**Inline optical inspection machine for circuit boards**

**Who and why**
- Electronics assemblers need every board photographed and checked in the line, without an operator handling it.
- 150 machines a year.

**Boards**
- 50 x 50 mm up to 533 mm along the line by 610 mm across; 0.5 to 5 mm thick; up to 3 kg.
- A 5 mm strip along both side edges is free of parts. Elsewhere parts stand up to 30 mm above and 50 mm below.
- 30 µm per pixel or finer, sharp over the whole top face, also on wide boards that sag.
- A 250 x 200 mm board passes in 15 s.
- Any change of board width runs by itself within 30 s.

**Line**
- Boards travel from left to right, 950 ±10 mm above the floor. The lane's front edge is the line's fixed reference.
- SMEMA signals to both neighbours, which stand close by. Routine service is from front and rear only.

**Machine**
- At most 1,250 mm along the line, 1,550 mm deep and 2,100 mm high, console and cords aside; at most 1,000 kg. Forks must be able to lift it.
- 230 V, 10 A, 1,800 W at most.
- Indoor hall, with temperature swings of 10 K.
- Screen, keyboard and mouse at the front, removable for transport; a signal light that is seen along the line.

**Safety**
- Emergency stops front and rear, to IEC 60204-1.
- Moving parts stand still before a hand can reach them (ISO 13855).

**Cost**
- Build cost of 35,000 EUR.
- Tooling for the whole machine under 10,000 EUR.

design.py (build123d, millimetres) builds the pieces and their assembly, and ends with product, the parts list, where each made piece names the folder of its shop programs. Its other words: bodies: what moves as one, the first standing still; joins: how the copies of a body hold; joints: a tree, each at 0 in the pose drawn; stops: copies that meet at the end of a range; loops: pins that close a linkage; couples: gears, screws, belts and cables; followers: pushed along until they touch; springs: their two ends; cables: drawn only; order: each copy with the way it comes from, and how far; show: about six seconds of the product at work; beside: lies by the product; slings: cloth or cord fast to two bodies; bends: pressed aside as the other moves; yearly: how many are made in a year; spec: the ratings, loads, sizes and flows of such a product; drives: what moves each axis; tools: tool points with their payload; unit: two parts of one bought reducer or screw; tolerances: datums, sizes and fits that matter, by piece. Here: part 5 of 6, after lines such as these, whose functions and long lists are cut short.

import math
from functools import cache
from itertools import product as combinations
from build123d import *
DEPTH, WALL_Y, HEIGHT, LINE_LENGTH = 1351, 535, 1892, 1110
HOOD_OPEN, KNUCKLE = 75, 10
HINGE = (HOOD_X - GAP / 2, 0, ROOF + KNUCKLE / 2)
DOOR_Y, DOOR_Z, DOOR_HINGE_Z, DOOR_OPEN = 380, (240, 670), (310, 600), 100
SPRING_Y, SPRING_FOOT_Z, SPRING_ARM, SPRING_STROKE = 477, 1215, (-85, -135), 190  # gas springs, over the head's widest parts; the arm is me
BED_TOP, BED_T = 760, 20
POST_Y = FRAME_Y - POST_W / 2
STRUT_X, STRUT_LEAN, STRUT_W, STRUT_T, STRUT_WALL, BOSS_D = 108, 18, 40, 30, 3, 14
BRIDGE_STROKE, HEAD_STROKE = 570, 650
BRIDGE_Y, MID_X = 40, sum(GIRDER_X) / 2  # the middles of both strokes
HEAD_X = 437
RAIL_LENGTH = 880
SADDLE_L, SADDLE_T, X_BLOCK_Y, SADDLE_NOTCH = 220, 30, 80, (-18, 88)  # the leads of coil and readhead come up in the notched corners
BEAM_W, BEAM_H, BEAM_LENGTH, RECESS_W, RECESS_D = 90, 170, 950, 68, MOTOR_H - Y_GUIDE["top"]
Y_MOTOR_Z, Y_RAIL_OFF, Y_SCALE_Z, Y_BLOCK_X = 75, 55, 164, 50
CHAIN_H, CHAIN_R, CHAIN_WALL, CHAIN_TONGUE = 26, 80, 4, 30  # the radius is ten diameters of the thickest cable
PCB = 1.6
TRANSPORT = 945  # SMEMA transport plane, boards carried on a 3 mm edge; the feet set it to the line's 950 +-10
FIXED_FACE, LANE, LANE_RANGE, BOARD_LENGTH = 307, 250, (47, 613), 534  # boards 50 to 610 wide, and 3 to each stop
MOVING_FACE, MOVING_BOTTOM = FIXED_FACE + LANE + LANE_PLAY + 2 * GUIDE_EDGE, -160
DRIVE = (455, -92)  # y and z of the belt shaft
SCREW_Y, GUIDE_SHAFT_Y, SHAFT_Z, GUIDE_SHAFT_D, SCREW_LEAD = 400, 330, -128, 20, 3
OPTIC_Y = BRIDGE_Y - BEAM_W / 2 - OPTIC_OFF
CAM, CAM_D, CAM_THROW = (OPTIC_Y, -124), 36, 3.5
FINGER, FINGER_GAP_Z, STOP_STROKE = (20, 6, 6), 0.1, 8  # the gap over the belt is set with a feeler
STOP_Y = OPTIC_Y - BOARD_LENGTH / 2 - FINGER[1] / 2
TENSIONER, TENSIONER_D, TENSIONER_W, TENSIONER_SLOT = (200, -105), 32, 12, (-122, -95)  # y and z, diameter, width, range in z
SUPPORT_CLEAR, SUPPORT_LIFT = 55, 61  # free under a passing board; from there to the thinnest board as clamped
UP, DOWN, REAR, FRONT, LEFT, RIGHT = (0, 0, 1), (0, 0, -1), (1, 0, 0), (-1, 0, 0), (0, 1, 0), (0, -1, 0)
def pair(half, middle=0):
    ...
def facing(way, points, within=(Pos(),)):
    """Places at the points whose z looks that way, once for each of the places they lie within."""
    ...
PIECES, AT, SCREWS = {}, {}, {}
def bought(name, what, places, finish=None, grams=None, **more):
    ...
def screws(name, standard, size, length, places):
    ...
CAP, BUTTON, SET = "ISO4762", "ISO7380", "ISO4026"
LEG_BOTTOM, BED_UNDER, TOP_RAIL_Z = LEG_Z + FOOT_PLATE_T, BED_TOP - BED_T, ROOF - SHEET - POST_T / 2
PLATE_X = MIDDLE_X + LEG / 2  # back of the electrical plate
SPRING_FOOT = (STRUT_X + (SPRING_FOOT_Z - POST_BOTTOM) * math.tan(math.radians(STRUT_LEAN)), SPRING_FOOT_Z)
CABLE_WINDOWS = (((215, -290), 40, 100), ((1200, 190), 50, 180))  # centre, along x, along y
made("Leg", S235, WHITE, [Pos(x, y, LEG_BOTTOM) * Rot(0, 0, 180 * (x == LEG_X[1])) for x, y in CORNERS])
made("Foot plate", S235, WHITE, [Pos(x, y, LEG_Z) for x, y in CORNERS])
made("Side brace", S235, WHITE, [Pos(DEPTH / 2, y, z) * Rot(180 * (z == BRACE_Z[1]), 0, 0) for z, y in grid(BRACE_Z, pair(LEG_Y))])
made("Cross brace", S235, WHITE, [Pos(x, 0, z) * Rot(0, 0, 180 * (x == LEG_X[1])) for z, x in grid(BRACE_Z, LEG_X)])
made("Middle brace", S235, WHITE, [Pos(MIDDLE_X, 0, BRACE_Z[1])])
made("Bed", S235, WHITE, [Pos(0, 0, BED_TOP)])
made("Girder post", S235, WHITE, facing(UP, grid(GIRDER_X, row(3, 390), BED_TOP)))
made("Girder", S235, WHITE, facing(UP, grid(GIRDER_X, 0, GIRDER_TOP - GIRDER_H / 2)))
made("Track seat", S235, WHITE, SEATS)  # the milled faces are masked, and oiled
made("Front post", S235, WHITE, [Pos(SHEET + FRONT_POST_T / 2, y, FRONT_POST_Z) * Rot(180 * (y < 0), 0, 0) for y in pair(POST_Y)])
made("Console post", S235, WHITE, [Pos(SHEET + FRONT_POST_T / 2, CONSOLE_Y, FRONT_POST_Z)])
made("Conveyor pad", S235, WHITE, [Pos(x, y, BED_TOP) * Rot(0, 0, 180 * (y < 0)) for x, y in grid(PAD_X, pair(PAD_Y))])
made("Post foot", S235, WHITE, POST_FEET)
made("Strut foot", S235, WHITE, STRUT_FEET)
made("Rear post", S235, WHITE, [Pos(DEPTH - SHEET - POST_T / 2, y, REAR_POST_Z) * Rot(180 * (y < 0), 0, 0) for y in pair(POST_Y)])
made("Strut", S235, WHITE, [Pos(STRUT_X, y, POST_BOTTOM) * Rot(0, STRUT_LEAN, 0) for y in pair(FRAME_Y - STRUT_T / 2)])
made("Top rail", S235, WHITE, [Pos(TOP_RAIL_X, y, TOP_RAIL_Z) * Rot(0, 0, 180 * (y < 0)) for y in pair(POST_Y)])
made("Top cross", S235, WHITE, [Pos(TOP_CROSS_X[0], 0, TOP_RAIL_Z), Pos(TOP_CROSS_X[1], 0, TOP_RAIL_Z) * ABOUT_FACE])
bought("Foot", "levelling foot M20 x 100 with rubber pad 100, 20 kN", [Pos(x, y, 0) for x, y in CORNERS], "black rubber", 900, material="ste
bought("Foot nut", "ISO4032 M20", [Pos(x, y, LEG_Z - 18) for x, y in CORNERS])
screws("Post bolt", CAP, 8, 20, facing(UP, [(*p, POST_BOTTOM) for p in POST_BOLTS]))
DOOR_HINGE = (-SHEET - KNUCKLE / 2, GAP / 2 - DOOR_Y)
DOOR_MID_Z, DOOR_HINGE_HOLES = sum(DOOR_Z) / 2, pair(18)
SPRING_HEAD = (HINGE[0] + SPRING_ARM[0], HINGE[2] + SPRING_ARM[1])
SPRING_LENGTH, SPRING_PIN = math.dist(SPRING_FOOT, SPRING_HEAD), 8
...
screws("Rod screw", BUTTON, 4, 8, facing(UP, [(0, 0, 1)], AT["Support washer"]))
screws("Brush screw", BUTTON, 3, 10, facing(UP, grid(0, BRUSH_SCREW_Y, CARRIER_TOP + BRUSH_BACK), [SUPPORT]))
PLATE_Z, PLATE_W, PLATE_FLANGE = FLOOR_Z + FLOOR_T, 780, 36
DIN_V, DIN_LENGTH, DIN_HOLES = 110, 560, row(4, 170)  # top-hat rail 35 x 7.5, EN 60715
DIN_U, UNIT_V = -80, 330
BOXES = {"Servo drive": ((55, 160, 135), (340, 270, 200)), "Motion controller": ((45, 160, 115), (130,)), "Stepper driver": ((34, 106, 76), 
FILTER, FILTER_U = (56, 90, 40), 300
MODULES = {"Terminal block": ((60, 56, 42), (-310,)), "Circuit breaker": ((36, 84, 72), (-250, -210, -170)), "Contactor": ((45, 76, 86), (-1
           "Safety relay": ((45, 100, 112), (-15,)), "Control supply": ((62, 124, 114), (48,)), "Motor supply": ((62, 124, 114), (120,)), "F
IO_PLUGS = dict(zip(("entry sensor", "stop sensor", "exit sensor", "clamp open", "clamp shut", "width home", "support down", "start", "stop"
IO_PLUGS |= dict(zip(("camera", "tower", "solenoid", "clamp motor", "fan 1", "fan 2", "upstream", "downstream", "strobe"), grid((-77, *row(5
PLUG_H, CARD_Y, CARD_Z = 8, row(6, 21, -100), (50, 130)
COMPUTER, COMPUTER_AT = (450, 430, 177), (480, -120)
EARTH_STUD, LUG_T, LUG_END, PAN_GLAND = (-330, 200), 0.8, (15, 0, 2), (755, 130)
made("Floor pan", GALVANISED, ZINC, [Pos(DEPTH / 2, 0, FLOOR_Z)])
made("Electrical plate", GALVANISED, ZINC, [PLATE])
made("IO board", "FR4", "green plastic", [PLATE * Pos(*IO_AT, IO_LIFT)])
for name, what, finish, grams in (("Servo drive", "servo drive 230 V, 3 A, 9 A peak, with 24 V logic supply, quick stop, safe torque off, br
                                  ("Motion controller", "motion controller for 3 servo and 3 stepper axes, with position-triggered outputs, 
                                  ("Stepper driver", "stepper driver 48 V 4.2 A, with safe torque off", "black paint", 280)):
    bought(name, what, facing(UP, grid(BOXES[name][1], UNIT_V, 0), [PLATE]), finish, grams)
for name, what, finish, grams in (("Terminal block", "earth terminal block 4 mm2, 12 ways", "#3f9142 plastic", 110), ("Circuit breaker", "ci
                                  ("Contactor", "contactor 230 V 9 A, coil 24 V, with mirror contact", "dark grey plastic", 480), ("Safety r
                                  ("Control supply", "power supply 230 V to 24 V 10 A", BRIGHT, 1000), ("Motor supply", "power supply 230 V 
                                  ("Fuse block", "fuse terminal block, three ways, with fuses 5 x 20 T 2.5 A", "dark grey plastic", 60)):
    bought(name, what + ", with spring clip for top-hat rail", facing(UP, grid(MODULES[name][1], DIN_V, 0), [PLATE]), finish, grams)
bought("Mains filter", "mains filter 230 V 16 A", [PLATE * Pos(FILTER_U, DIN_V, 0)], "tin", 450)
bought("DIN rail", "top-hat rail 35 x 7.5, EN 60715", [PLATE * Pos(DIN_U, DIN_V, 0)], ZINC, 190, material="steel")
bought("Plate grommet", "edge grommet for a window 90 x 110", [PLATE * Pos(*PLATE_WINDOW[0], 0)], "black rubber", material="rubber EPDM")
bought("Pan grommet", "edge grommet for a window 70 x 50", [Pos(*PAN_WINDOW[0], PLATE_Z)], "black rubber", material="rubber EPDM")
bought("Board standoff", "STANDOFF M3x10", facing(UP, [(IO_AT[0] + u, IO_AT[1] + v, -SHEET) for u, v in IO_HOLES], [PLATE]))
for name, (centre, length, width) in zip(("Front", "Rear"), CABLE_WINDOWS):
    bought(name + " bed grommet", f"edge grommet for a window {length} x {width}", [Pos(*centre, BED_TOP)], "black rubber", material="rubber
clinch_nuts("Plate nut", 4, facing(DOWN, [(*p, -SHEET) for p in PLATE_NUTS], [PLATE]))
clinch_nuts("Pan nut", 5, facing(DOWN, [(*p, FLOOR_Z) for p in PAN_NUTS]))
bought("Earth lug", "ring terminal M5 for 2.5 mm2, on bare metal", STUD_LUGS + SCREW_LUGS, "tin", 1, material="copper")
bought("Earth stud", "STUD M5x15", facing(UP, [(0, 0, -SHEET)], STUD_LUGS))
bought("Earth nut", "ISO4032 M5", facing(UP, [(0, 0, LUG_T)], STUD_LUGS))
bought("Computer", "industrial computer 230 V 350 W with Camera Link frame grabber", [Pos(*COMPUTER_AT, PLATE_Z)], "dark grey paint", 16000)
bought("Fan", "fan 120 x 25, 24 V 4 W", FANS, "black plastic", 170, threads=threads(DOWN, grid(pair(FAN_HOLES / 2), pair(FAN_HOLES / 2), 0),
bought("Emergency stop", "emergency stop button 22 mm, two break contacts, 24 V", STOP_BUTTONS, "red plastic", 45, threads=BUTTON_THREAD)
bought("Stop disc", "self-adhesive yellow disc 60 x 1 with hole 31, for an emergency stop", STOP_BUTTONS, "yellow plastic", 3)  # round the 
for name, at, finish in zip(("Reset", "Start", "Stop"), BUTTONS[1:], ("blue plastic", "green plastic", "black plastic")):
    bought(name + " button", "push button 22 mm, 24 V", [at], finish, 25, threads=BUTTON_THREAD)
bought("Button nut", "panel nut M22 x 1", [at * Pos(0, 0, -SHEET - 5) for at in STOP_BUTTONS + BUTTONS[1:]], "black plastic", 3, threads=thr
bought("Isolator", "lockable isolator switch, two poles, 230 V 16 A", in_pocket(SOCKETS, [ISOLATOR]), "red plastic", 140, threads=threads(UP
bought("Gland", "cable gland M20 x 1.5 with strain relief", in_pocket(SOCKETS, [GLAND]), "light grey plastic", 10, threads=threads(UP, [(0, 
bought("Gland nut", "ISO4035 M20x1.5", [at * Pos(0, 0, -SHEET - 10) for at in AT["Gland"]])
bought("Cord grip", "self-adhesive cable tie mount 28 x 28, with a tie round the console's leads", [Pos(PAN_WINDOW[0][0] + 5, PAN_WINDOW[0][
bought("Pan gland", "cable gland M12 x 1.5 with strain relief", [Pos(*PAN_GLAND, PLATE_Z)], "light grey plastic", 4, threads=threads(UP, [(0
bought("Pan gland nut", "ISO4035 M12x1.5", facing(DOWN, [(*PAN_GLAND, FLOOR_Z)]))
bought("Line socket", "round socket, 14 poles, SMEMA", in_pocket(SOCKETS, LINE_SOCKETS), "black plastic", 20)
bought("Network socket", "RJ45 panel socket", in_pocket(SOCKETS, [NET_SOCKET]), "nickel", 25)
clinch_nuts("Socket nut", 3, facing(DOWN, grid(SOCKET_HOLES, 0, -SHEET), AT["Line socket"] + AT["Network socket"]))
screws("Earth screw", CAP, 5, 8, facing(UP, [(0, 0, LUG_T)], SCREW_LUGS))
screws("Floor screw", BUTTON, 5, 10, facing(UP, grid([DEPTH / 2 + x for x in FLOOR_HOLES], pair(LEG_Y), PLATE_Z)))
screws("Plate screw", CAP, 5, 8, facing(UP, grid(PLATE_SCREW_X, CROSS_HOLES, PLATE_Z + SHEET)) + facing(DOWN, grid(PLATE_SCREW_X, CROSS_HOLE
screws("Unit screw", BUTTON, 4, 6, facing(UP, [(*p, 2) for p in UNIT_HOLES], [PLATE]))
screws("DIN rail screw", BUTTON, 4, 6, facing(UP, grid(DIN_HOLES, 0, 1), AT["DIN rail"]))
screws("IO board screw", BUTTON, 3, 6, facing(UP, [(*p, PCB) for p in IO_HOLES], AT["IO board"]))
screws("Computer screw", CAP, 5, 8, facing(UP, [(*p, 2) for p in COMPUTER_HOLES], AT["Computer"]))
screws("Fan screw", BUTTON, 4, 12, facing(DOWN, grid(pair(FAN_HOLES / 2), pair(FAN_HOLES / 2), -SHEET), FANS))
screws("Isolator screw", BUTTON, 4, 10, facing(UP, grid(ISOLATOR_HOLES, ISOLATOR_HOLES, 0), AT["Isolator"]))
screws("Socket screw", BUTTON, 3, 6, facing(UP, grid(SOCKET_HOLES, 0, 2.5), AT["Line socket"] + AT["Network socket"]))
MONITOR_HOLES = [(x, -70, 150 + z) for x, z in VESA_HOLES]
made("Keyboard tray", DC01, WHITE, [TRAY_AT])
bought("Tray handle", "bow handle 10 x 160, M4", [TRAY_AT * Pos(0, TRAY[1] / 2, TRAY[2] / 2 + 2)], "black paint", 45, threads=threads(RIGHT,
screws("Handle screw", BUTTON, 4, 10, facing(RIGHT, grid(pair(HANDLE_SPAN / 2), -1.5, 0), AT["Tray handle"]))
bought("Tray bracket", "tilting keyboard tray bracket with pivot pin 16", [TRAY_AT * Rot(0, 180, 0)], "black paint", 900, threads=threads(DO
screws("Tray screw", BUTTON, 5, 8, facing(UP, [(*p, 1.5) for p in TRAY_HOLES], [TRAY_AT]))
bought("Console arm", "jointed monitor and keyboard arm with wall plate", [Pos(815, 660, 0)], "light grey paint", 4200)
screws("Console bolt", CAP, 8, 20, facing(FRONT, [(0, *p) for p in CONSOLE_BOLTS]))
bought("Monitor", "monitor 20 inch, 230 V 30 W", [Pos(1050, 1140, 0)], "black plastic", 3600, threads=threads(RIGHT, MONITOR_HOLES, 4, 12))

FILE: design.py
screws("Monitor screw", BUTTON, 4, 10, facing(RIGHT, MONITOR_HOLES, AT["Monitor"]))
bought("Keyboard", "keyboard", [Pos(225, 960, 0)], "#d8d4c4 plastic", 750)
bought("Mouse", "mouse", [Pos(560, 980, 0)], "light grey plastic", 90)

bought("Mains plug", "mains plug CEE 7/7, 230 V 16 A, earthed", facing(LEFT, [(1310, 620, 18.5)]), "black plastic", 50)

# ================================================================ what moves as one, what is joined, and in which order
def copies(*items):
    """Names of copies. An item is a piece's name (all of its copies), or (name, numbers ...)."""
    items = [(item, *range(1, len(AT[item]) + 1)) if isinstance(item, str) else item for item in items]
    return [f"{name}-{number}" for name, *numbers in items for number in numbers]


def span(name, first, last):
    return (name, *range(first, last + 1))


def halves(number, *names):
    """The copies on the first (0) or the second (1) of two like assemblies."""
    return [span(name, number * len(AT[name]) // 2 + 1, (number + 1) * len(AT[name]) // 2) for name in names]


def joined(how, firsts, seconds):
    firsts, seconds = copies(firsts), copies(seconds)
    return [[first, seconds[k * len(seconds) // len(firsts)], how] for k, first in enumerate(firsts)]


def put(way, *items, travel=80):
    return [{"put": copies(*items), "from": list(way), "travel": travel}]


def along_axis(*items, back=False, travel=80):
    """Steps that bring each copy in along its own z, as a screw comes."""
    ways = {}
    for copy in copies(*items):
        name, _, number = copy.rpartition("-")
        way = Plane(AT[name][int(number) - 1]).z_dir * (-1 if back else 1)
        ways.setdefault(tuple(round(v, 4) + 0 for v in way), []).append(copy)
    return [{"put": names, "from": list(way), "travel": travel} for way, names in ways.items()]


def carry(items, *path):
    return [{"put": copies(*items), "path": [list(move) for move in path]}]


def aside(name, steps, *path):
    """A group that is built on the bench, and its way in, given from its place outward."""
    return [{"group": name, "steps": steps}, {"put": ["@" + name], "path": [list(move) for move in path]}]


def bearing(name, *numbers):
    return (name + " inner ring", *numbers), (name + " outer ring", *numbers)


def earth_point(number):
    return ("Earth stud", number), ("Earth lug", number), ("Earth nut", number)


def earth_steps(number):
    stud, lug, nut = earth_point(number)
    return along_axis(stud, back=True, travel=20) + along_axis(lug, travel=20) + along_axis(nut, travel=20)


BODIES = {
    "frame": copies("Bed"),
    "bridge": copies("Saddle", "Rear saddle", "Beam", "X block", ("Motor coil", 1, 2), ("Magnet track", 3), "Y rail", ("Scale", 3), ("Readhead", 1, 2), ("Readhead bracket", 1, 2), ("Buffer block", 5, 6), ("Buffer", 5, 6), ("Buffer nut", 5, 6),
                     ("Limit magnet", 3, 4), "Beam tie mount", "Y tray", "X chain bracket", "Y chain", "Y rail screw", "Y magnet screw", "X block screw", "X coil screw", "Beam bolt", "Beam dowel",
                     span("Buffer screw", 9, 12), span("Readhead screw", 1, 4), span("Readhead bracket screw", 1, 4), "Y tray screw", "X bracket screw", ("X chain screw", 3, 4), ("Chain nut", 3, 4), "Y chain screw",
                     ("X strain relief", 2), ("Y strain relief", 1), span("Relief screw", 3, 6), ("Relief nut", 3, 4)),
    "head": copies("Carriage", "Y block", ("Motor coil", 3), ("Readhead", 3), ("Readhead bracket", 3), "Y chain bracket", "Y block screw", "Y coil screw", ("Readhead screw", 5, 6), ("Readhead bracket screw", 5, 6),
                   "Y bracket screw", "Head chain screw", ("Chain nut", 5, 6), "Head plate", "Lens clamp", "Front splitter cheek", "Rear splitter cheek", "Diffuser", "Lamp plate", "Light shell", "Inner LED ring", "Middle LED ring",
                   "Outer LED ring", "Axial lamp", "Strobe driver", "Splitter glass", "Lens", "Camera", "Board spacer", "Head dowel", "Head bolt", "Cheek screw", "Clamp bolt", "Pinch screw", "Shell screw",
                   "Ring screw", "Lamp screw", "Lamp plate screw", "Strobe screw", ("Y strain relief", 2), ("Relief screw", 7, 8), ("Relief nut", 5, 6), "Head tie mount"),
    "rear rail": copies("Moving rail", "Lead nut", "Ball bushing", "Bushing screw", "Nut screw",
                        *halves(1, "Belt bed", "Short belt bed", "Lift rail", "Lift rail screw", "Long guide", "Short guide", "Clamp lip", "Pin block", "Clamp spring", "Lift pin", "Idler bearing inner ring", "Hub bearing outer ring", "Idler shim", "Idler screw",
                                "Edge belt", "Bed screw", "Guide screw", "Pin block screw")),
    "belt shaft": copies(("Square shaft", 1), ("Drive pulley", 1), ("Coupling", 1), ("Coupling set screw", 1, 2), ("Stepper shaft", 1), ("Hub bearing inner ring", 1), ("Circlip", 1), ("Shaft bearing inner ring", 5)),
    "rear pulley": copies(("Drive pulley", 2), ("Hub bearing inner ring", 3), ("Circlip", 3)),
    "cam shaft": copies(("Square shaft", 2), ("Eccentric", 1), ("Coupling", 3), ("Coupling set screw", 5, 6), "Flag screw", "Gearmotor shaft", ("Hub bearing inner ring", 2), ("Circlip", 2), ("Shaft bearing inner ring", 6)),
    "rear eccentric": copies(("Eccentric", 2), ("Hub bearing inner ring", 4), ("Circlip", 4)),
    "width screw": copies(("Lead screw", 1), ("Coupling", 2), ("Coupling set screw", 3, 4), ("Stepper shaft", 2), ("Width pulley", 1), ("Pulley set screw", 1), ("Shaft bearing inner ring", 1, 3)),
    "second screw": copies(("Lead screw", 2), ("Width pulley", 2), ("Pulley set screw", 2), ("Shaft bearing inner ring", 2, 4)),
    "tension roller": copies("Tension roller"),
    **{name: copies(*halves(k, "Clamp blade", "Clamp strip", "Lift bar", "Lift block", "Blade spacer", "Blade screw", "Strip screw", "Lift block screw")) for k, name in enumerate(("front blade", "rear blade"))},
    "support stand": copies("Support bar", "Support leg", "Support bushing", "Support motor", "Support magnet", "Support switch", "Support switch nut", "Support leg screw", "Support motor screw"),
    "support": copies("Brush carrier", "Long brush", "Short brush", "Support rod", "Support washer", "Support screw", "Carrier screw", "Rod screw", "Brush screw"),
    "stop finger": copies("Plunger", "Stop finger"),
    "hood": copies("Hood skin", "Right cheek", "Left cheek", "Spring lug", "Window", "Window strip", "Window stud", "Window nut", "Hinge nut", "Hood pull", "Hood magnet", "Hood leaf", "Hood leaf screw", "Hood pull screw",
                   *halves(1, "Spring boss", "Spring pin", "Interlock spacer", "Interlock screw"), *earth_point(4)),
    "door": copies("Front door", *halves(0, "Door leaf", "Door leaf screw", "Door nut", "Lock body", "Lock screw"), *earth_point(3)),
    "rear door": copies("Rear lower door", *halves(1, "Door leaf", "Door leaf screw", "Door nut", "Lock body", "Lock screw"), *earth_point(2), "Fan", "Fan screw"),
    "lock": copies(("Lock cam", 1)),
    "rear lock": copies(("Lock cam", 2)),
    **{f"idler {k}": copies(("Idler", k), ("Idler bearing outer ring", k)) for k in range(1, 11)},
    **{f"spring {part} {k}": copies((f"Gas spring {part}", k)) for part in ("rod", "tube") for k in (1, 2)},
}

# Base, top frame, hood and pockets are MAG welded, and the filler brackets plug welded. The bolted top frame and the screwed covers are earthed through seats that are masked from the paint.
# All screws on the gantry, on the conveyor and in turning parts take medium threadlocker.
# Dowels, lift pins and the lead screws' journals are drawn at their nominal size; they and all pressed bearing rings also take retaining compound
JOINS = [
    *joined("weld", "Leg", "Foot plate"), *joined("weld", "Leg", "Bed"),
    *[[f"Side brace-{k + 1}", f"Leg-{leg + k % 2}", "weld"] for k in range(4) for leg in (1, 3)],
    *[[f"Cross brace-{k + 1}", f"Leg-{leg + 2 * (k % 2)}", "weld"] for k in range(4) for leg in (1, 2)],
    *joined("weld", ("Side brace", 3, 4), "Middle brace"), *joined("weld", ("Side brace", 3, 4), "Bed"), *joined("weld", ("Cross brace", 3, 4), "Bed"),
    *joined("weld", "Girder post", "Bed"), *joined("weld", "Girder post", "Girder"), *joined("weld", "Track seat", "Girder"),
    *joined("weld", "Front post", "Bed"), *joined("weld", "Console post", "Bed"), *joined("weld", "Conveyor pad", "Bed"),
    *joined("weld", "Strut", "Strut foot"), *joined("weld", "Rear post", "Post foot"), *joined("weld", "Rear post", "Top rail"), *joined("weld", "Strut", "Top rail"),
    *joined("weld", "Top rail", ("Top cross", 1)), *joined("weld", "Top rail", ("Top cross", 2)),
    *joined("weld", ("Filler bracket", 1, 2), "Right panel"), *joined("weld", ("Filler bracket", 3, 4), "Left panel"),
    *joined("weld", "Control pocket", "Fascia"), *joined("weld", "Socket pocket", "Rear panel"),
    *joined("weld", "Right cheek", "Hood skin"), *joined("weld", "Left cheek", "Hood skin"), *joined("weld", ("Spring lug", 1), "Right cheek"), *joined("weld", ("Spring lug", 2), "Left cheek"),
    *joined("weld", ("Spring boss", 1, 2), "Strut"), *joined("weld", ("Spring boss", 3, 4), "Spring lug"),
    *joined("press", "Window stud", "Hood skin"), *joined("press", "Hinge nut", "Hood skin"), *joined("press", "Board standoff", "Electrical plate"),
    *[[f"Earth stud-{k}", f"{sheet}-1", "press"] for k, sheet in enumerate(("Electrical plate", "Rear lower door", "Front door", "Hood skin", "Rear panel"), 1)],
    *[join for k, (wall, door) in enumerate((("Fascia", "Front door"), ("Rear panel", "Rear lower door"))) for join in joined("press", *halves(k, "Fascia nut"), wall) + joined("press", *halves(k, "Door nut"), door)],
    *joined("press", "Tower nut", "Tower bracket"), *joined("press", "Socket nut", "Socket pocket"),
    *joined("press", "Plate nut", "Electrical plate"), *joined("press", "Pan nut", "Floor pan"),
    *[join for k, sheet in ((1, "X tray"), (3, "X chain bracket"), (5, "Y chain bracket")) for nut in ("Chain nut", "Relief nut") for join in joined("press", (nut, k, k + 1), sheet)],
    *joined("glue", ("Head tie mount", 1, 2), "Y chain bracket"), *joined("glue", ("Head tie mount", 3), "Camera"),
    *joined("glue", ("Hood catch", 1), "Right panel"), *joined("glue", ("Hood catch", 2), "Left panel"), *joined("glue", ("Limit magnet", 1, 2), ("Track seat", 1)), *joined("glue", ("Limit magnet", 3, 4), "Beam"),
    *joined("glue", ("Stop disc", 1), "Control pocket"), *joined("glue", ("Stop disc", 2), "Socket pocket"),
    *joined("glue", "Cord grip", "Floor pan"), *joined("glue", "Splitter glass", "Front splitter cheek"), *joined("snap", ("Circlip", 1, 3), "Drive pulley"), *joined("snap", ("Circlip", 2, 4), "Eccentric"),
    *joined("glue", "Tie mount", "Right panel"), *joined("glue", ("Scale", 1, 2), "Track seat"), *joined("glue", ("Scale", 3), "Beam"), *joined("glue", "Beam tie mount", "Beam"),
    *joined("press", ("Beam dowel", 1, 2), "Saddle"), *joined("press", ("Beam dowel", 3, 4), "Rear saddle"), *joined("press", "Head dowel", "Carriage"),
    *joined("press", "Base dowel", ("Conveyor pad", 1)), *joined("press", "Relieved pin", ("Conveyor pad", 2)), *joined("clamp", "Lens", "Lens clamp"),
    *joined("glue", "Idler bearing outer ring", "Idler"), *joined("press", ("Hub bearing outer ring", 1, 2), "Fixed rail"), *joined("press", ("Hub bearing outer ring", 3, 4), "Moving rail"),
    *joined("press", ("Hub bearing inner ring", 1, 3), "Drive pulley"), *joined("press", ("Hub bearing inner ring", 2, 4), "Eccentric"),
    *joined("press", ("Shaft bearing outer ring", 1, 2), "Fixed rail"), *joined("press", ("Shaft bearing outer ring", 3, 4), "Rear wall"),
    *joined("press", ("Shaft bearing inner ring", 1, 3, 2, 4), "Lead screw"), *joined("glue", ("Shaft bearing inner ring", 5, 6), "Square shaft"),
    *joined("glue", "Support bushing", "Support leg"), *joined("press", "Lift pin", "Pin block"),
    *[join for name in MODULES for join in joined("clamp", name, "DIN rail")],
]


def rail_steps(k):
    """One conveyor rail with its belt and clamp: 0 the fixed one, 1 the moving one."""
    lane, first = (RAIL_SIDES[k][1], 0, 0), 5 * k + 1
    own = lambda *names: halves(k, *names)
    steps = put(UP, ("Fixed rail", "Moving rail")[k]) + put(lane, *bearing("Hub bearing", 2 * k + 1, 2 * k + 2)) + put(lane, *own("Drive pulley"))
    steps += put(lane, *own("Belt bed", "Short belt bed", "Pin block", "Lift rail")) + along_axis(*own("Bed screw", "Pin block screw", "Lift rail screw")) + put(UP, *own("Lift block"), travel=150) + put(lane, *own("Idler shim"))
    for n in range(first, first + 5):
        steps += aside(f"idler {n}", put(UP, ("Idler", n)) + put(-Vector(lane), *bearing("Idler bearing", n)), Vector(lane) * 30)
    steps += along_axis(*own("Idler screw")) + put(UP, *own("Clamp spring"))
    blade = put(UP, *own("Clamp blade")) + put(lane, *own("Clamp strip", "Blade spacer")) + put(lane, *own("Lift bar")) + along_axis(*own("Strip screw", "Blade screw"))
    steps += aside(f"blade {k + 1}", blade, Vector(lane) * 50) + along_axis(*own("Lift block screw")) + [{"put": copies(*own("Edge belt")), "in_place": "threaded"}]
    steps += put(UP, *own("Lift pin"), travel=170) + put(lane, *own("Eccentric")) + put(-Vector(lane), *own("Circlip"), travel=30)
    return steps + put(UP, *own("Long guide", "Short guide")) + put(UP, *own("Clamp lip")) + along_axis(*own("Guide screw"))


def door_steps(k, name, earth):
    return put(UP, name) + put((REAR, FRONT)[k], *halves(k, "Door nut", "Lock body", "Lock cam")) + earth_steps(earth) + along_axis(*halves(k, "Lock screw"))


FRAME_STEPS = [
    *put(UP, "Bed"), *put(DOWN, "Leg"), *put(DOWN, "Foot plate"), *put(RIGHT, ("Side brace", 1, 3), travel=150), *put(LEFT, ("Side brace", 2, 4), travel=150),
    *put(FRONT, ("Cross brace", 1, 3), travel=150), *put(REAR, ("Cross brace", 2, 4), travel=150), *put(DOWN, "Middle brace", travel=700),
    *put(UP, "Girder post"), *put(UP, "Girder"), *put(UP, "Track seat"), *put(UP, "Front post", "Console post", "Conveyor pad"),
]
TOP_FRAME_STEPS = [*put(UP, "Post foot", "Strut foot"), *put(UP, "Rear post", "Strut"), *put(UP, "Top rail"), *put(UP, "Top cross"), *along_axis(("Spring boss", 1, 2))]

BRIDGE_STEPS = [
    *put(UP, "Saddle", "Rear saddle"), *put(DOWN, ("Motor coil", 1, 2)), *along_axis("X coil screw"), *put(UP, "Beam dowel"), *put(UP, "Beam"), *along_axis("Beam bolt"),
    *put(LEFT, "Beam tie mount"), *put(RIGHT, "Y rail", ("Magnet track", 3), ("Scale", 3), ("Limit magnet", 3, 4)), *along_axis("Y rail screw", "Y magnet screw"),
    *put(FRONT, ("Y block", 2, 4), travel=600), *put(FRONT, ("Y block", 1, 3), travel=600),
    *aside("carriage", [*put(UP, "Carriage"), *put(LEFT, ("Motor coil", 3), "Y chain bracket"), *along_axis("Y coil screw", "Y bracket screw"), *along_axis(("Chain nut", 5, 6), ("Relief nut", 5, 6), travel=10), *put(RIGHT, "Head dowel")], (0, -150, 0)), *along_axis("Y block screw"),
]
CONVEYOR_STEPS = [
    *put(UP, "Conveyor base"),
    *aside("front rail", [*rail_steps(0), *put(REAR, *bearing("Shaft bearing", 1, 2)), *put(REAR, "Sensor bracket"), *along_axis("Sensor bracket screw"),
                          *put(UP, "Board sensor", travel=40), *along_axis("Sensor screw")], (0, 0, 60)),
    *along_axis(span("Foot screw", 1, 5)), *put(REAR, "Guide shaft", "Lead screw", "Square shaft", travel=100), *along_axis(("Guide shaft screw", 1, 2)), *put(REAR, ("Stop collar", 1, 2), travel=700), *along_axis(("Collar set screw", 1, 2)),
    *aside("rear rail", [*rail_steps(1), *put(REAR, "Lead nut", "Ball bushing"), *along_axis("Nut screw", "Bushing screw")], (520, 0, 0)), *put(REAR, ("Stop collar", 3, 4)), *along_axis(("Collar set screw", 3, 4)),
    *aside("rear wall", [*put(UP, "Rear wall"), *put(FRONT, *bearing("Shaft bearing", 3, 4)), *put(REAR, ("Conveyor switch", 3)), *put(REAR, ("Conveyor switch nut", 3))], (80, 0, 0)),
    *put(REAR, *bearing("Shaft bearing", 5, 6)), *put(REAR, "Retaining washer"), *along_axis("Retaining screw"), *put(REAR, "Tension stud", "Tension roller"), *put(FRONT, "Tension washer"), *put(FRONT, "Tension nut"),
    *along_axis(span("Foot screw", 6, 10), ("Guide shaft screw", 3, 4)), *put(REAR, "Width pulley"), *along_axis("Pulley set screw"), {"put": copies("Width belt"), "in_place": "threaded"},
    *put(FRONT, "Coupling"), *along_axis("Flag screw"), *put(FRONT, "Motor mount"), *put(FRONT, "Stepper", "Stepper shaft", "Gearmotor", "Gearmotor shaft"), *along_axis("Motor screw", "Coupling set screw"),
    *along_axis(("Conveyor switch", 1, 2), back=True, travel=50), *along_axis(("Conveyor switch nut", 1, 2), travel=50),
    *aside("board stop", [*put(UP, "Solenoid", "Plunger"), *put(REAR, "Stop finger"), *put(DOWN, "Solenoid bracket"), *along_axis("Solenoid screw")], (-60, 0, 0)), *along_axis("Solenoid bracket screw"),
]
SUPPORT_STEPS = [
    *put(UP, "Support leg"), *put(UP, "Support bushing"), *put(UP, "Support bar"), *along_axis("Support leg screw"),
    *put(DOWN, "Support motor", "Support screw", "Support switch", travel=120), *along_axis("Support motor screw", "Support switch nut"),
    *put(UP, "Support rod", travel=120), *put(DOWN, "Support washer"), *along_axis("Rod screw"), *put(DOWN, "Support magnet"),
    *put(UP, "Brush carrier"), *put(UP, "Long brush", "Short brush"), *along_axis("Carrier screw", "Brush screw"),
]
HEAD_STEPS = [
    *put(UP, "Head plate"), *put(RIGHT, "Front splitter cheek"), *along_axis(("Cheek screw", 1, 2)), *put(REAR, "Splitter glass", "Diffuser"), *put(REAR, "Rear splitter cheek"), *along_axis(("Cheek screw", 3, 4)),
    *put(UP, "Lens clamp"), *along_axis("Clamp bolt"), *put(DOWN, "Light shell"), *along_axis("Shell screw"), *put(DOWN, "Inner LED ring", "Middle LED ring", "Outer LED ring"), *along_axis("Ring screw"),
    *aside("axial lamp", [*put(UP, "Lamp plate"), *put(LEFT, "Axial lamp"), *along_axis("Lamp screw")], (0, -60, 0)), *along_axis("Lamp plate screw"),
    *put(UP, "Lens"), *along_axis("Pinch screw"), *put(UP, "Camera"),
]
PLATE_STEPS = [
    *put(UP, "Electrical plate"), *put(FRONT, "Board standoff", "Plate nut"), *earth_steps(1), *put(REAR, "Plate grommet", "DIN rail", "IO board", "Mains filter", *BOXES), *along_axis("DIN rail screw", "IO board screw", "Unit screw"),
    *[step for copy in reversed(copies(*MODULES)) for step in [{"put": [copy], "from": list(RIGHT), "travel": DIN_LENGTH}]],
]
HOOD_STEPS = [
    *put(UP, "Hood skin"), *aside("right cheek", [*put(UP, "Right cheek"), *put(LEFT, ("Spring lug", 1)), *put(LEFT, ("Spring boss", 3))], (0, -80, 0)), *aside("left cheek", [*put(UP, "Left cheek"), *put(RIGHT, ("Spring lug", 2)), *put(RIGHT, ("Spring boss", 4))], (0, 80, 0)),
    *put(FRONT, "Window stud"), *put(DOWN, "Hinge nut", travel=20), *earth_steps(4), *put(REAR, "Window", "Hood pull", ("Interlock spacer", 3, 4)), *put(REAR, "Window strip", "Hood magnet"),
    *along_axis("Window nut", "Hood pull screw", ("Interlock screw", 3, 4)),
]
ORDER = [
    *aside("frame", FRAME_STEPS, (0, 0, 100)),
    *[step for k in range(1, 5) for step in aside(f"foot {k}", [*put(UP, ("Foot", k)), *put(UP, ("Foot nut", k), travel=100)], (0, 0, -80))],
    *put(UP, "X rail", ("Magnet track", 1, 2), ("Scale", 1, 2), ("Limit magnet", 1, 2), "Front bed grommet", "Rear bed grommet"), *along_axis("X rail screw", "X magnet screw"),
    *along_axis(("Earth lug", 6, 7)), *along_axis(("Earth screw", 1, 2)),
    *[step for numbers, y in (((2, 3), X_BLOCK_Y), ((1, 4), -X_BLOCK_Y)) for step in carry([("X block", *numbers)], (0, -y - RAIL_LENGTH / 2 - 45, 0), (0, 0, 100))],
    *aside("bridge", BRIDGE_STEPS, (0, 0, 150)), *along_axis("X block screw"),
    *[step for k in (1, 2, 3) for step in aside(f"readhead {k}", [*put(UP, ("Readhead", k)), *put(-Plane(READERS[k - 1]).x_dir, ("Readhead bracket", k)), *along_axis(("Readhead screw", 2 * k - 1, 2 * k))], Plane(READERS[k - 1]).x_dir * -40)],
    *along_axis("Readhead bracket screw", "Buffer block"), *along_axis("Buffer screw"), *along_axis("Buffer", back=True), *along_axis("Buffer nut"),
    *put(UP, "Cover post"), *carry(["Axis cover"], (0, 0, 2), (-200, 0, 0)), *along_axis("Cover screw"),
    *[step for k, name in ((1, "X tray"), (3, "X chain bracket")) for step in aside(name.lower(), [*put(UP, name), *put(DOWN, ("Chain nut", k, k + 1), ("Relief nut", k, k + 1))], (80, 0, 0))],
    *along_axis("X tray screw", "X bracket screw"), *put(REAR, "Y tray", travel=700), *along_axis("Y tray screw"),
    {"put": copies("X chain", "Y chain"), "in_place": "threaded"}, *along_axis("X chain screw", "Y chain screw", "Head chain screw"),
    *put(UP, "X strain relief", "Y strain relief", travel=40), *along_axis("Relief screw"),
    *aside("conveyor", CONVEYOR_STEPS, (0, -1200, 0)), *put(UP, "Base dowel", "Relieved pin"), *along_axis("Base bolt"), *aside("board support", SUPPORT_STEPS, (0, 0, 145), (0, -1000, 0)),
    *aside("camera head", HEAD_STEPS, (0, -1000, 0)), *along_axis("Head bolt", "Board spacer"), *along_axis("Strobe driver"), *along_axis("Strobe screw"), *along_axis("Head tie mount", travel=20),
    *aside("top frame", TOP_FRAME_STEPS, Vector(0, 0, 950).rotate(Axis.Y, STRUT_LEAN)), *[step for k in (1, 3, 5, 7) for step in along_axis(("Post bolt", k, k + 1))], *along_axis(("Earth lug", 9)), *along_axis(("Earth screw", 4)),
    *aside("floor pan", [*put(UP, "Floor pan"), *put(DOWN, "Pan nut")], (0, 0, 5), (0, -1100, 0)), *along_axis("Floor screw", "Pan grommet", "Pan gland", "Cord grip"), *along_axis("Pan gland nut"),
    *aside("electrical plate", PLATE_STEPS, (400, 0, 0)), *along_axis("Plate screw"), *along_axis(("Earth lug", 8)), *along_axis(("Earth screw", 3)), *carry(["Computer"], (0, 0, 10), (0, -700, 0)), *along_axis("Computer screw"),
    *aside("tower bracket", [*put(UP, "Tower bracket"), *put(DOWN, "Tower nut")], (-80, 0, 0)), *along_axis("Tower bracket screw"), *put(UP, "Tower base", "Green lamp", "Amber lamp", "Red lamp", "Tower cap", travel=120), *along_axis("Tower screw"),
    *put(RIGHT, ("Lower panel", 1)), *put(LEFT, ("Lower panel", 2)), *along_axis("Lower panel screw"),
    *aside("right panel", [*put(UP, "Right panel"), *put(LEFT, ("Filler bracket", 1, 2))], (0, -80, 0)), *aside("left panel", [*put(UP, "Left panel"), *put(RIGHT, ("Filler bracket", 3, 4))], (0, 80, 0)),
    *along_axis("Upper panel screw", "Hood catch"), *put(RIGHT, ("Slot filler", 1), "Tie mount"), *put(LEFT, ("Slot filler", 2)), *along_axis("Filler screw"), *put(UP, "Roof", travel=220), *along_axis("Roof screw"),
    *aside("fascia", [*put(UP, "Fascia"), *put(REAR, "Control pocket", *halves(0, "Fascia nut")), *put(FRONT, ("Stop disc", 1)), *put(FRONT, ("Emergency stop", 1), "Reset button", "Start button", "Stop button"),
                      *put(REAR, ("Button nut", 1, 3, 4, 5), ("Interlock spacer", 1, 2)), *put(REAR, "Hood switch"), *along_axis(("Interlock screw", 1, 2))], (-120, 0, 0)),
    *along_axis("Fascia screw", "Console bolt"),
    *aside("rear panel", [*put(UP, "Rear panel"), *put(FRONT, "Socket pocket", *halves(1, "Fascia nut")), *put(FRONT, "Socket nut"), *earth_steps(5), *put(REAR, ("Stop disc", 2)), *put(REAR, ("Emergency stop", 2), "Gland", "Line socket", "Network socket"),
                          *put(FRONT, ("Button nut", 2), "Gland nut", "Isolator"), *along_axis("Socket screw", "Isolator screw")], (120, 0, 0)),
    *aside("hood", HOOD_STEPS, (-400, 0, 0)), *put(UP, "Roof leaf", "Hood leaf"), *along_axis("Roof leaf screw", "Hood leaf screw"),
    *[step for k, inward in ((1, 150), (2, -150)) for items in ([("Gas spring rod", k), ("Gas spring tube", k)], [("Spring pin", k, k + 2)]) for step in carry(items, (0, inward, 0), (DEPTH, 0, 0))],
    *put(REAR, "Rear upper door"), *along_axis("Rear door screw"),
    *aside("door", door_steps(0, "Front door", 3), (0, -10, 0), (-60, 0, 0)), *aside("rear door", [*door_steps(1, "Rear lower door", 2), *put(FRONT, "Fan"), *along_axis("Fan screw")], (0, 10, 0), (60, 0, 0)),
    *along_axis(*halves(0, "Fascia leaf", "Door leaf")), *along_axis(*halves(1, "Fascia leaf", "Door leaf")), *along_axis("Fascia leaf screw", "Door leaf screw"),
    *aside("tray", [*put(UP, "Keyboard tray"), *put(LEFT, "Tray handle"), *put(UP, "Tray bracket"), *along_axis("Handle screw", "Tray screw")], (0, 0, 100)),
    *put(UP, "Console arm", "Monitor", "Keyboard", "Mouse", "Mains plug"), *along_axis("Monitor screw"),
]


def on_axis(point):
    return [FIXED_FACE, point[0], TRANSPORT + point[1]]


def joint(name, kind, on, at, axis, moves=None, **more):
    return dict(name=name, type=kind, on=on, moves=moves or name, at=list(at), axis=list(axis), **more)


SPRING_AXIS = [(b - a) / SPRING_LENGTH for a, b in zip(SPRING_FOOT, SPRING_HEAD)]

JOINTS = [
    joint("bridge", "slide", "frame", (MID_X, BRIDGE_Y, SADDLE_Z), LEFT, range=pair(BRIDGE_STROKE / 2)),
    joint("head", "slide", "bridge", (HEAD_X, BEAM_FACE, BEAM_Z + Y_MOTOR_Z), REAR, range=pair(HEAD_STROKE / 2, MID_X - HEAD_X)),
    joint("width", "slide", "frame", (MOVING_FACE, 0, TRANSPORT + SHAFT_Z), REAR, "rear rail", range=WIDTH_TRAVEL),
    joint("belts", "hinge", "frame", on_axis(DRIVE), REAR, "belt shaft"),
    joint("clamp", "hinge", "frame", on_axis(CAM), REAR, "cam shaft", range=[0, 180]),
    joint("stop", "slide", "frame", (FIXED_FACE, STOP_Y, TRANSPORT + FINGER_Z), REAR, "stop finger", range=[0, STOP_STROKE]),
    joint("support stand", "slide", "frame", (HEAD_X, OPTIC_Y, BED_TOP), UP, range=[0, 30], loose=True),  # it sticks on the bed by its magnets, and lifts off
    joint("support", "slide", "support stand", (HEAD_X, OPTIC_Y, TRANSPORT + SUPPORT_UNDER), UP, range=[0, SUPPORT_LIFT]),
    joint("width screw", "hinge", "frame", on_axis(LEAD_SCREWS[0]), REAR),
    joint("second screw", "hinge", "frame", on_axis(LEAD_SCREWS[1]), REAR),
    joint("tension roller", "hinge", "frame", on_axis(TENSIONER), REAR),
    joint("rear pulley", "slide", "belt shaft", (MOVING_FACE, *on_axis(DRIVE)[1:]), REAR, range=WIDTH_TRAVEL),
    joint("rear eccentric", "slide", "cam shaft", (MOVING_FACE, *on_axis(CAM)[1:]), REAR, range=WIDTH_TRAVEL),
    joint("front blade", "slide", "frame", (FIXED_FACE + PIN_X, CAM[0], TRANSPORT + BLADE_SCREW_Z), UP, range=[0, BLADE_LIFT]),
    joint("rear blade", "slide", "rear rail", (MOVING_FACE - PIN_X, CAM[0], TRANSPORT + BLADE_SCREW_Z), UP, range=[0, BLADE_LIFT]),
    *[joint(f"idler {k}", "hinge", ("frame", "rear rail")[k > 5], at.position, REAR) for k, at in enumerate(AT["Idler"], 1)],
    joint("hood", "hinge", "frame", HINGE, LEFT, range=[0, HOOD_OPEN], holds_by=["Gas spring tube-1", "Gas spring rod-1"]),
    *[joint(f"spring rod {k}", "hinge", "frame", at.position, LEFT) for k, at in enumerate(SPRING_ENDS[0], 1)],
    *[joint(f"spring tube {k}", "slide", f"spring rod {k}", at.position, (SPRING_AXIS[0], 0, SPRING_AXIS[1]), range=[0, SPRING_STROKE]) for k, at in enumerate(SPRING_ENDS[0], 1)],
    *[step for k, (name, wall) in enumerate(zip(("", "rear "), DOOR_WALLS)) for step in (
        joint(name + "door", "hinge", "frame", (wall * Pos(*DOOR_HINGE, DOOR_MID_Z)).position, UP, range=[0, DOOR_OPEN], after={name + "lock": 90}, holds_by="hand"),
        joint(name + "lock", "hinge", name + "door", LOCKS[k].position, (FRONT, REAR)[k], range=[0, 90], holds_by=[f"Lock body-{k + 1}", f"Lock cam-{k + 1}"]))],
]


# ================================================================ cables
CABLES = []
MAINS, CONTROL, SIGNAL, MOTOR, EARTH = "grey rubber", "#2a4f9c rubber", "black rubber", "orange rubber", "#8fae2a rubber"


def on(body, *points):
    return [(body, Vector(*point)) for point in points]


def cable(name, d, finish, *legs):
    """A cable through the corners of its legs, bent at four diameters where there is room; between two bodies it takes all the room."""
    bodies, corners = zip(*(corner for leg in legs for corner in leg))
    runs = [b - a for a, b in zip(corners, corners[1:])]
    ways = [run.normalized() for run in runs]
    room = [run.length * (0.97 if k in (0, len(runs) - 1) else 0.49) for k, run in enumerate(runs)]
    through = [(bodies[0], corners[0], ways[0])]
    for k in range(1, len(runs)):
        reach = min(room[k - 1], room[k])
        if bodies[k - 1] == bodies[k + 1]:
            reach = min(reach, 4 * d * math.tan(math.radians(ways[k - 1].get_angle(ways[k]) / 2)))
        if bodies[k - 1] == bodies[k]:
            through.append((bodies[k], corners[k] - ways[k - 1] * reach, ways[k - 1]))
        through.append((bodies[k], corners[k] + ways[k] * reach, ways[k]))
    through.append((bodies[-1], corners[-1], ways[-1]))
    CABLES.append(dict(name=name, d=d, finish=finish, through=[[body, [round(v, 2) for v in point], [round(v, 3) for v in way]] for body, point, way in through]))


def route(start, *moves):
    """Corners from a start; each move gives new values for x, y and z, or None where one stays."""
    corners = [tuple(start)]
    for move in moves:
        corners.append(tuple(old if new is None else new for old, new in zip(corners[-1], move)))
    return corners


def to(x=None, y=None, z=None):
    return x, y, z


def point_of(name, number, *local):
    return (AT[name][number - 1] * Pos(*local)).position


def port(name, number, end, deep=0.6, aside=0):
    """A terminal in the top (1) or the bottom (-1) of a unit on the electrical plate."""
    _, height, depth = FILTER if name == "Mains filter" else (BOXES | MODULES)[name][0]
    return point_of(name, number, aside, end * (height / 2 + PLUG_H * (name not in MODULES)), deep * depth)


def front_port(name, number, level, up=0):
    _, height, depth = BOXES[name][0]
    return point_of(name, number, 0, level * 0.3 * height + up, depth + 10)


def io_plug(name):
    return point_of("IO board", 1, *IO_PLUGS[name], PCB)


def card(number, z=90):
    return point_of("Computer", 1, COMPUTER[0] / 2 + 6, CARD_Y[number - 1], z)


def tail(name, number):
    return point_of(name, number, 0, 0, -SWITCH_L - 4 if "switch" in name else -22 if "socket" in name else -42)


def jumper(name, d, finish, a, b, v):
    """From terminal to terminal, at the height v on the plate."""
    cable(name, d, finish, on("frame", *route(a, to(z=PLATE_Z + v), to(b.X, b.Y), b)))


def bow(name, d, finish, a, b, w):
    """From plug to plug, at the distance w from the plate."""
    cable(name, d, finish, on("frame", *route(a, to(PLATE_X + w), to(y=b.Y, z=b.Z), b)))


# ---------------------------------------------------------------- mains and the wiring of the plate
CORD_X, CORD_IN, ISOLATOR_BACK = DEPTH + 40, point_of("Gland", 1, 0, 0, -43), point_of("Isolator", 1, 0, 0, -52)
cable("mains cord 3 x 1.5", 10, SIGNAL, on("frame", *route(point_of("Mains plug", 1, 0, 0, 0), to(y=570), to(CORD_X, 540, 5), to(y=CORD_IN.Y), to(z=CORD_IN.Z), CORD_IN, to(z=ISOLATOR_BACK.Z - 24))))
FILTER_IN = port("Mains filter", 1, -1, 0.7)
cable("mains 2 x 1.5, isolator to filter", 6, MAINS, on("frame", *route(ISOLATOR_BACK, to(1215), to(z=PLATE_Z + 4), to(y=FILTER_IN.Y), to(FILTER_IN.X), FILTER_IN)))
jumper("mains 2 x 1.5, filter to breakers", 6, MAINS, port("Mains filter", 1, 1, 0.8), port("Circuit breaker", 3, 1, 0.3), 196)
jumper("earth, terminal to filter", 3, EARTH, port("Mains filter", 1, 1, 0.55), port("Terminal block", 1, 1, 0.3, 15), 186)
PLATE_LUG, REAR_DOOR_LUG, DOOR_LUG, HOOD_LUG, PANEL_LUG, FRAME_LUG, BRACE_LUG, REAR_BRACE_LUG, TOP_LUG = (point_of("Earth lug", k, *LUG_END) for k in range(1, 10))
MAIN_EARTH = port("Terminal block", 1, -1, 0.7, -24)
cable("earth core of the mains cord, uncut to the terminal", 3, EARTH, on("frame", *route(point_of("Gland", 1, 0, 0, -15), to(1250), to(y=MAIN_EARTH.Y, z=PLATE_Z + 58), to(MAIN_EARTH.X), MAIN_EARTH)))
cable("earth, terminal to plate", 3, EARTH, on("frame", *route(port("Terminal block", 1, 1, 0.2, -20), to(z=PLATE_LUG.Z - 34), to(PLATE_LUG.X, z=PLATE_LUG.Z - 12), PLATE_LUG)))
cable("earth, terminal to frame", 3, EARTH, on("frame", *route(port("Terminal block", 1, 1, 0.5, -24), to(z=PLATE_LUG.Z - 20), to(y=FRAME_LUG.Y, z=PLATE_LUG.Z + 10), to(z=FRAME_LUG.Z - 50), to(FRAME_LUG.X, z=FRAME_LUG.Z - 15), FRAME_LUG)))
cable("earth, terminal to rear panel", 3, EARTH, on("frame", *route(port("Terminal block", 1, -1, 0.5, -12), to(z=PANEL_LUG.Z), to(1200, PANEL_LUG.Y + 30), to(PANEL_LUG.X), PANEL_LUG)))
cable("earth, frame to rear door", 3, EARTH, on("frame", *route(REAR_BRACE_LUG, to(DEPTH - 25), to(z=REAR_DOOR_LUG.Z - 80))), on("rear door", *route(REAR_DOOR_LUG, to(z=REAR_DOOR_LUG.Z - 80))[::-1]))
for k, (name, number) in enumerate((("Control supply", 1), ("Motor supply", 1), *(("Servo drive", n) for n in (1, 2, 3)))):
    jumper(f"earth, terminal to {name.lower()} {number}", 3, EARTH, port("Terminal block", 1, 1, 0.2 + 0.12 * k, 24), port(name, number, 1, 0.15) if name in MODULES else port(name, number, -1, 0.47, -4), 200 + 4 * k)
cable("earth, frame to front door", 3, EARTH, on("frame", *route(BRACE_LUG, to(25), to(z=DOOR_LUG.Z - 80))), on("door", *route(DOOR_LUG, to(z=DOOR_LUG.Z - 80))[::-1]))
cable("earth, frame to hood", 3, EARTH, on("frame", *route(TOP_LUG, to(z=TOP_LUG.Z - 70))), on("hood", *route(HOOD_LUG, to(y=HOOD_LUG.Y + 15), to(HOOD_LUG.X - 20, z=TOP_LUG.Z - 70))[::-1]))
for k in (1, 2):
    jumper(f"mains 2 x 1.5, to breaker {k}", 6, MAINS, port("Circuit breaker", k + 1, 1, 0.75 - 0.12 * k), port("Circuit breaker", k, 1, 0.75 - 0.12 * k), 176)
COMPUTER_INLET = point_of("Computer", 1, COMPUTER[0] / 2, -185, 30)
for name, d, finish, start, up in (("mains 2 x 1, computer", 6, MAINS, port("Circuit breaker", 1, -1), 0), ("earth, terminal to computer", 3, EARTH, port("Terminal block", 1, -1, 0.3, 10), 6)):
    cable(name, d, finish, on("frame", *route(start, to(z=COMPUTER_INLET.Z + up), to(y=-PLATE_W / 2 - 25), to(900), to(780, COMPUTER_INLET.Y), to(COMPUTER_INLET.X))))
jumper("mains 2 x 1, control supply", 6, MAINS, port("Circuit breaker", 2, -1, 0.3), port("Control supply", 1, -1, 0.2), 22)
jumper("mains 2 x 1.5, first contactor", 6, MAINS, port("Circuit breaker", 3, -1), port("Contactor", 1, -1, 0.5, -8), 40)
jumper("mains 2 x 1.5, second contactor", 6, MAINS, port("Contactor", 1, 1), port("Contactor", 2, 1), 174)
jumper("mains 2 x 1, motor supply", 6, MAINS, port("Contactor", 2, -1, 0.45), port("Motor supply", 1, -1, 0.35), 24)
jumper("mains 2 x 1.5, servo drive 3", 6, MAINS, port("Contactor", 2, -1, 0.65), port("Servo drive", 3, -1, 0.5), 12)
for k in (1, 2):
    jumper(f"mains 2 x 1.5, servo drive {k}", 6, MAINS, port("Servo drive", k + 1, -1, 0.9 - 0.1 * k), port("Servo drive", k, -1, 0.9 - 0.1 * k), 214)
    jumper(f"24 V, coil of contactor {k}", 3, CONTROL, port("Safety relay", 1, -1, 0.65), port("Contactor", k, -1, 0.72, 16), 30 + 8 * k)
    bow(f"drive bus {k}", 5, SIGNAL, front_port("Servo drive", k + 1, 0, 8), front_port("Servo drive", k, 0, -8), 168)
bow("drive bus 3", 5, SIGNAL, front_port("Motion controller", 1, 0, 8), front_port("Servo drive", 3, 0, -8), 168)
SAFETY_NOSE, CONTACTOR_NOSE = MODULES["Safety relay"][0][2], MODULES["Contactor"][0][2]
for k in (1, 2, 3):
    jumper(f"48 V, stepper driver {k}", 4, CONTROL, port("Motor supply", 1, 1, 0.2 + 0.1 * k, 20), port("Stepper driver", k, -1), 244 - 10 * k)
    bow(f"step and direction {k}", 4, SIGNAL, front_port("Motion controller", 1, -1, 16 - 8 * k), front_port("Stepper driver", k, -1), 135 + 10 * k)
    bow(f"quick stop and safe torque off 6 x 0.34, servo drive {k}", 5, "yellow rubber", point_of("Safety relay", 1, 12, 12 * k - 24, SAFETY_NOSE), front_port("Servo drive", k, 1), 200 - 7 * k)
    bow(f"24 V logic and encoder supply, servo drive {k}", 4, CONTROL, point_of("Fuse block", 1, 8, 12 * k - 24, MODULES["Fuse block"][0][2]), front_port("Servo drive", k, -1), 180 - 6 * k)
for k in (1, 2):
    bow(f"mirror contact of contactor {k}, in the reset loop", 3, CONTROL, point_of("Contactor", k, 0, 0, CONTACTOR_NOSE), point_of("Safety relay", 1, -12, 12 * k - 30, SAFETY_NOSE), 124 + 5 * k)
bow("I/O bus", 7, SIGNAL, front_port("Motion controller", 1, 0, -8), io_plug("controller"), 160)
bow("safe torque off 4 x 0.25, stepper driver 1", 4, "yellow rubber", point_of("Safety relay", 1, 16, 28, SAFETY_NOSE), front_port("Stepper driver", 1, 0, 8), 135)
for k in (1, 2):
    bow(f"safe torque off 4 x 0.25, stepper driver {k + 1}", 4, "yellow rubber", front_port("Stepper driver", k, 0, -8), front_port("Stepper driver", k + 1, 0, 8), 106)
bow("safety contact, I/O board", 4, CONTROL, point_of("Safety relay", 1, -12, 20, SAFETY_NOSE), io_plug("safety"), 134)
jumper("24 V 2 x 1.5, fuse block", 5, CONTROL, port("Control supply", 1, 1, 0.3, -10), port("Fuse block", 1, 1, 0.3), 182)
jumper("24 V, safety relay", 4, CONTROL, port("Fuse block", 1, 1, 0.6, -8), port("Safety relay", 1, 1, 0.3), 190)
jumper("24 V, motion controller", 4, CONTROL, port("Fuse block", 1, 1, 0.6), port("Motion controller", 1, -1, 0.7), 200)
cable("24 V, I/O board", 5, CONTROL, on("frame", *route(port("Control supply", 1, 1, 0.5), to(z=PLATE_Z + 240), to(y=io_plug("supply").Y), to(z=io_plug("supply").Z), io_plug("supply"))))

# ---------------------------------------------------------------- the rear panel and its door
cable("rear emergency stop", 5, SIGNAL, on("frame", *route(port("Safety relay", 1, 1, 0.72), to(z=PLATE_Z + 186), to(1250), to(None, *tuple(tail("Emergency stop", 2))[1:]), tail("Emergency stop", 2))))
for k, name in enumerate(("upstream", "downstream")):
    bow("SMEMA " + name, 5, SIGNAL, io_plug(name), tail("Line socket", 2 - k), 205)
    fan, plug = point_of("Fan", k + 1, -60, -40, 20), io_plug(f"fan {k + 1}")
    cable(f"fan {k + 1}", 3, SIGNAL, on("rear door", *route(fan, to(z=490 + 6 * k), to(y=340))), on("frame", *route((1270, 340, 490 + 6 * k), to(y=200), to(1262 + 5 * k, plug.Y, plug.Z), plug)))  # it loops past the hinge

# ---------------------------------------------------------------- through the plate's window to the computer, and up through the bed to the front
(FRONT_WAY_X, FRONT_WAY_Y), WINDOW_LEVEL, LANE_PITCH = CABLE_WINDOWS[0][0], PLATE_Z + UNIT_V, 9


def from_card(number):
    """From a card of the computer to behind the plate."""
    return route(card(number), to(770 + 10 * number), to(y=FRONT_WAY_Y + LANE_PITCH * (number - 2), z=WINDOW_LEVEL - 4 * LANE_PITCH))


def forward(name, d, finish, start, lane, level, *moves):
    """start: the corners up to where it turns toward the window. Over the bed it comes up to that level."""
    y, up = FRONT_WAY_Y + LANE_PITCH * (lane // 2 - 3), LANE_PITCH * (lane % 2 * 2 - 1)
    cable(name, d, finish, on("frame", *start[:-1], *route(start[-1], to(y=y, z=WINDOW_LEVEL + up), to(FRONT_WAY_X + up), to(z=level), *moves)))


def from_io(name, w):
    return route(io_plug(name), to(PLATE_X + w))


def from_relay(deep):
    return route(port("Safety relay", 1, 1, deep), to(z=PLATE_Z + 255))


cable("motion bus", 5, SIGNAL, on("frame", *from_card(1)[:-1], *route(from_card(1)[-1], to(PLATE_X + 152), to(None, *tuple(front_port("Motion controller", 1, 1))[1:]), front_port("Motion controller", 1, 1))))
cable("network", 5, SIGNAL, on("frame", *from_card(3)[:-1], *route(from_card(3)[-1], to(PLATE_X + 170), to(1275, *tuple(tail("Network socket", 1))[1:]), tail("Network socket", 1))))
STEPPER_LEADS = [point_of("Stepper", k, -28.2, 0, 46) for k in (1, 2)]
forward("width stepper", 6, MOTOR, route(front_port("Stepper driver", 2, 1), to(PLATE_X + 114)), 0, BED_TOP + 8, to(*tuple(STEPPER_LEADS[1])[:2]), STEPPER_LEADS[1])
forward("belt stepper", 6, MOTOR, route(front_port("Stepper driver", 1, 1), to(PLATE_X + 124)), 12, BED_TOP + 6, to(198, -200), to(y=300), to(*tuple(STEPPER_LEADS[0])[:2]), STEPPER_LEADS[0])
GEARMOTOR_LEAD, SOLENOID_LEAD = point_of("Gearmotor", 1, -21, 0, 50), point_of("Solenoid", 1, -SOLENOID[0] / 2, SOLENOID[1] / 2, 0)
forward("clamp motor", 5, MOTOR, from_io("clamp motor", 40), 10, BED_TOP + 18, to(*tuple(GEARMOTOR_LEAD)[:2]), GEARMOTOR_LEAD)
forward("solenoid", 3, SIGNAL, from_io("solenoid", 32), 5, BED_TOP + 40, to(SOLENOID_LEAD.X, SOLENOID_LEAD.Y + 22), to(z=SOLENOID_LEAD.Z), SOLENOID_LEAD)
for name, number, lane, w in (("entry sensor", 1, 9, 26), ("exit sensor", 3, 1, 38)):
    end = point_of("Board sensor", number, (sum(SENSOR_HOLE_X) + SENSOR[0]) / 2, -SENSOR[1] / 2, 0)
    side = math.copysign(1, end.Y)
    forward(name, 3, SIGNAL, from_io(name, w), lane, BED_TOP + 5, to(256, FRONT_WAY_Y + side * 90), to(y=side * 510), to(end.X + 8), to(z=end.Z), to(y=end.Y), end)
STOP_SENSOR_LEAD = point_of("Board sensor", 2, 28, -SENSOR[1] / 2, -SENSOR[2] / 2)
forward("stop sensor", 3, SIGNAL, from_io("stop sensor", 32), 3, BED_TOP + 25, to(262, FRONT_WAY_Y - 60), to(y=-500), to(STOP_SENSOR_LEAD.X), to(y=STOP_SENSOR_LEAD.Y), STOP_SENSOR_LEAD)
for k, name in enumerate(("clamp open", "clamp shut")):
    end = tail("Conveyor switch", k + 1)
    forward(name, 3, SIGNAL, from_io(name, 44 + 6 * k), 13 - 2 * k, BED_TOP + 25, to(258 + 5 * k, -215), to(y=end.Y + 30 * k - 15), to(end.X), to(z=end.Z), end)
for name, piece, start, lane in (("front emergency stop", "Emergency stop", from_relay(0.42), 2), ("reset button", "Reset button", from_relay(0.52), 4),
                                 ("start button", "Start button", from_io("start", 74), 6), ("stop button", "Stop button", from_io("stop", 80), 8)):
    end = tail(piece, 1)
    forward(name, 4, SIGNAL, start, lane, end.Z, to(130, end.Y), end)
HOOD_SWITCH_LEAD = point_of("Hood switch", 1, 6.5, 0, -12)
forward("hood switch", 4, SIGNAL, from_relay(0.62), 7, BED_TOP + 34, to(176, -180), to(y=HOOD_SWITCH_LEAD.Y), to(HOOD_SWITCH_LEAD.X), HOOD_SWITCH_LEAD)
# The support's two leads unplug at the stand; they pass under the conveyor's base, and lie slack on the bed, to reach any place in the lane.
for name, d, finish, start, lane, y, end in (("support motor", 5, MOTOR, route(front_port("Stepper driver", 3, 1), to(PLATE_X + 112)), 14, -100, point_of("Support motor", 1, 21, 0, -30)),
                                             ("support down", 3, SIGNAL, from_io("support down", 62), 15, -85, tail("Support switch", 1))):
    rise = (to(end.X + 32), to(z=end.Z)) if name == "support motor" else (to(end.X),)
    forward(name, d, finish, start, lane, BED_TOP + 26, to(242, -205), to(y=y - 50, z=BED_TOP + 4), to(y=y), to(680), to(y=end.Y), *rise, end)

# ---------------------------------------------------------------- up through the bed behind the rear girder
(REAR_WAY_X, REAR_WAY_Y), UNDER_BED = CABLE_WINDOWS[1][0], BED_UNDER - 18
cable("tower", 5, SIGNAL, on("frame", *route(TOWER.position, to(z=TOWER_Z - 50), to(1304, POST_Y - 15), to(z=BED_TOP + 25), to(REAR_WAY_X + 14, REAR_WAY_Y - 68), to(z=UNDER_BED), to(y=io_plug("tower").Y), to(z=io_plug("tower").Z), io_plug("tower"))))
cable("width home", 3, SIGNAL, on("frame", *route(tail("Conveyor switch", 3), to(1005), to(z=BED_TOP + 5), to(y=REAR_WAY_Y - 50), to(REAR_WAY_X - 10), to(z=UNDER_BED + 8), to(y=io_plug("width home").Y), to(z=io_plug("width home").Z), io_plug("width home"))))

# The harness: up behind the rear girder, through the X chain, along the back of the beam, and through the Y chain to the head. Both ends of both chains grip each cable.
BEHIND_BEAM, CHAIN_LEAD = BEAM_FACE + BEAM_W + 12, 95


def in_chain(chain, stroke, stands, lane, fixed, moving):
    """From beyond the strain relief at a chain's fixed end to beyond the one at its moving end."""
    loop, low = chain_run(stroke, stands) + CHAIN_R, CHAIN_H / 2
    corners = [(chain * Pos(x, lane, z)).position for x, z in ((-CHAIN_LEAD, low), (loop, low), (loop, low + 2 * CHAIN_R), (stands - CHAIN_LEAD, low + 2 * CHAIN_R))]
    return on(fixed, *corners[:2]) + on(moving, *corners[2:])
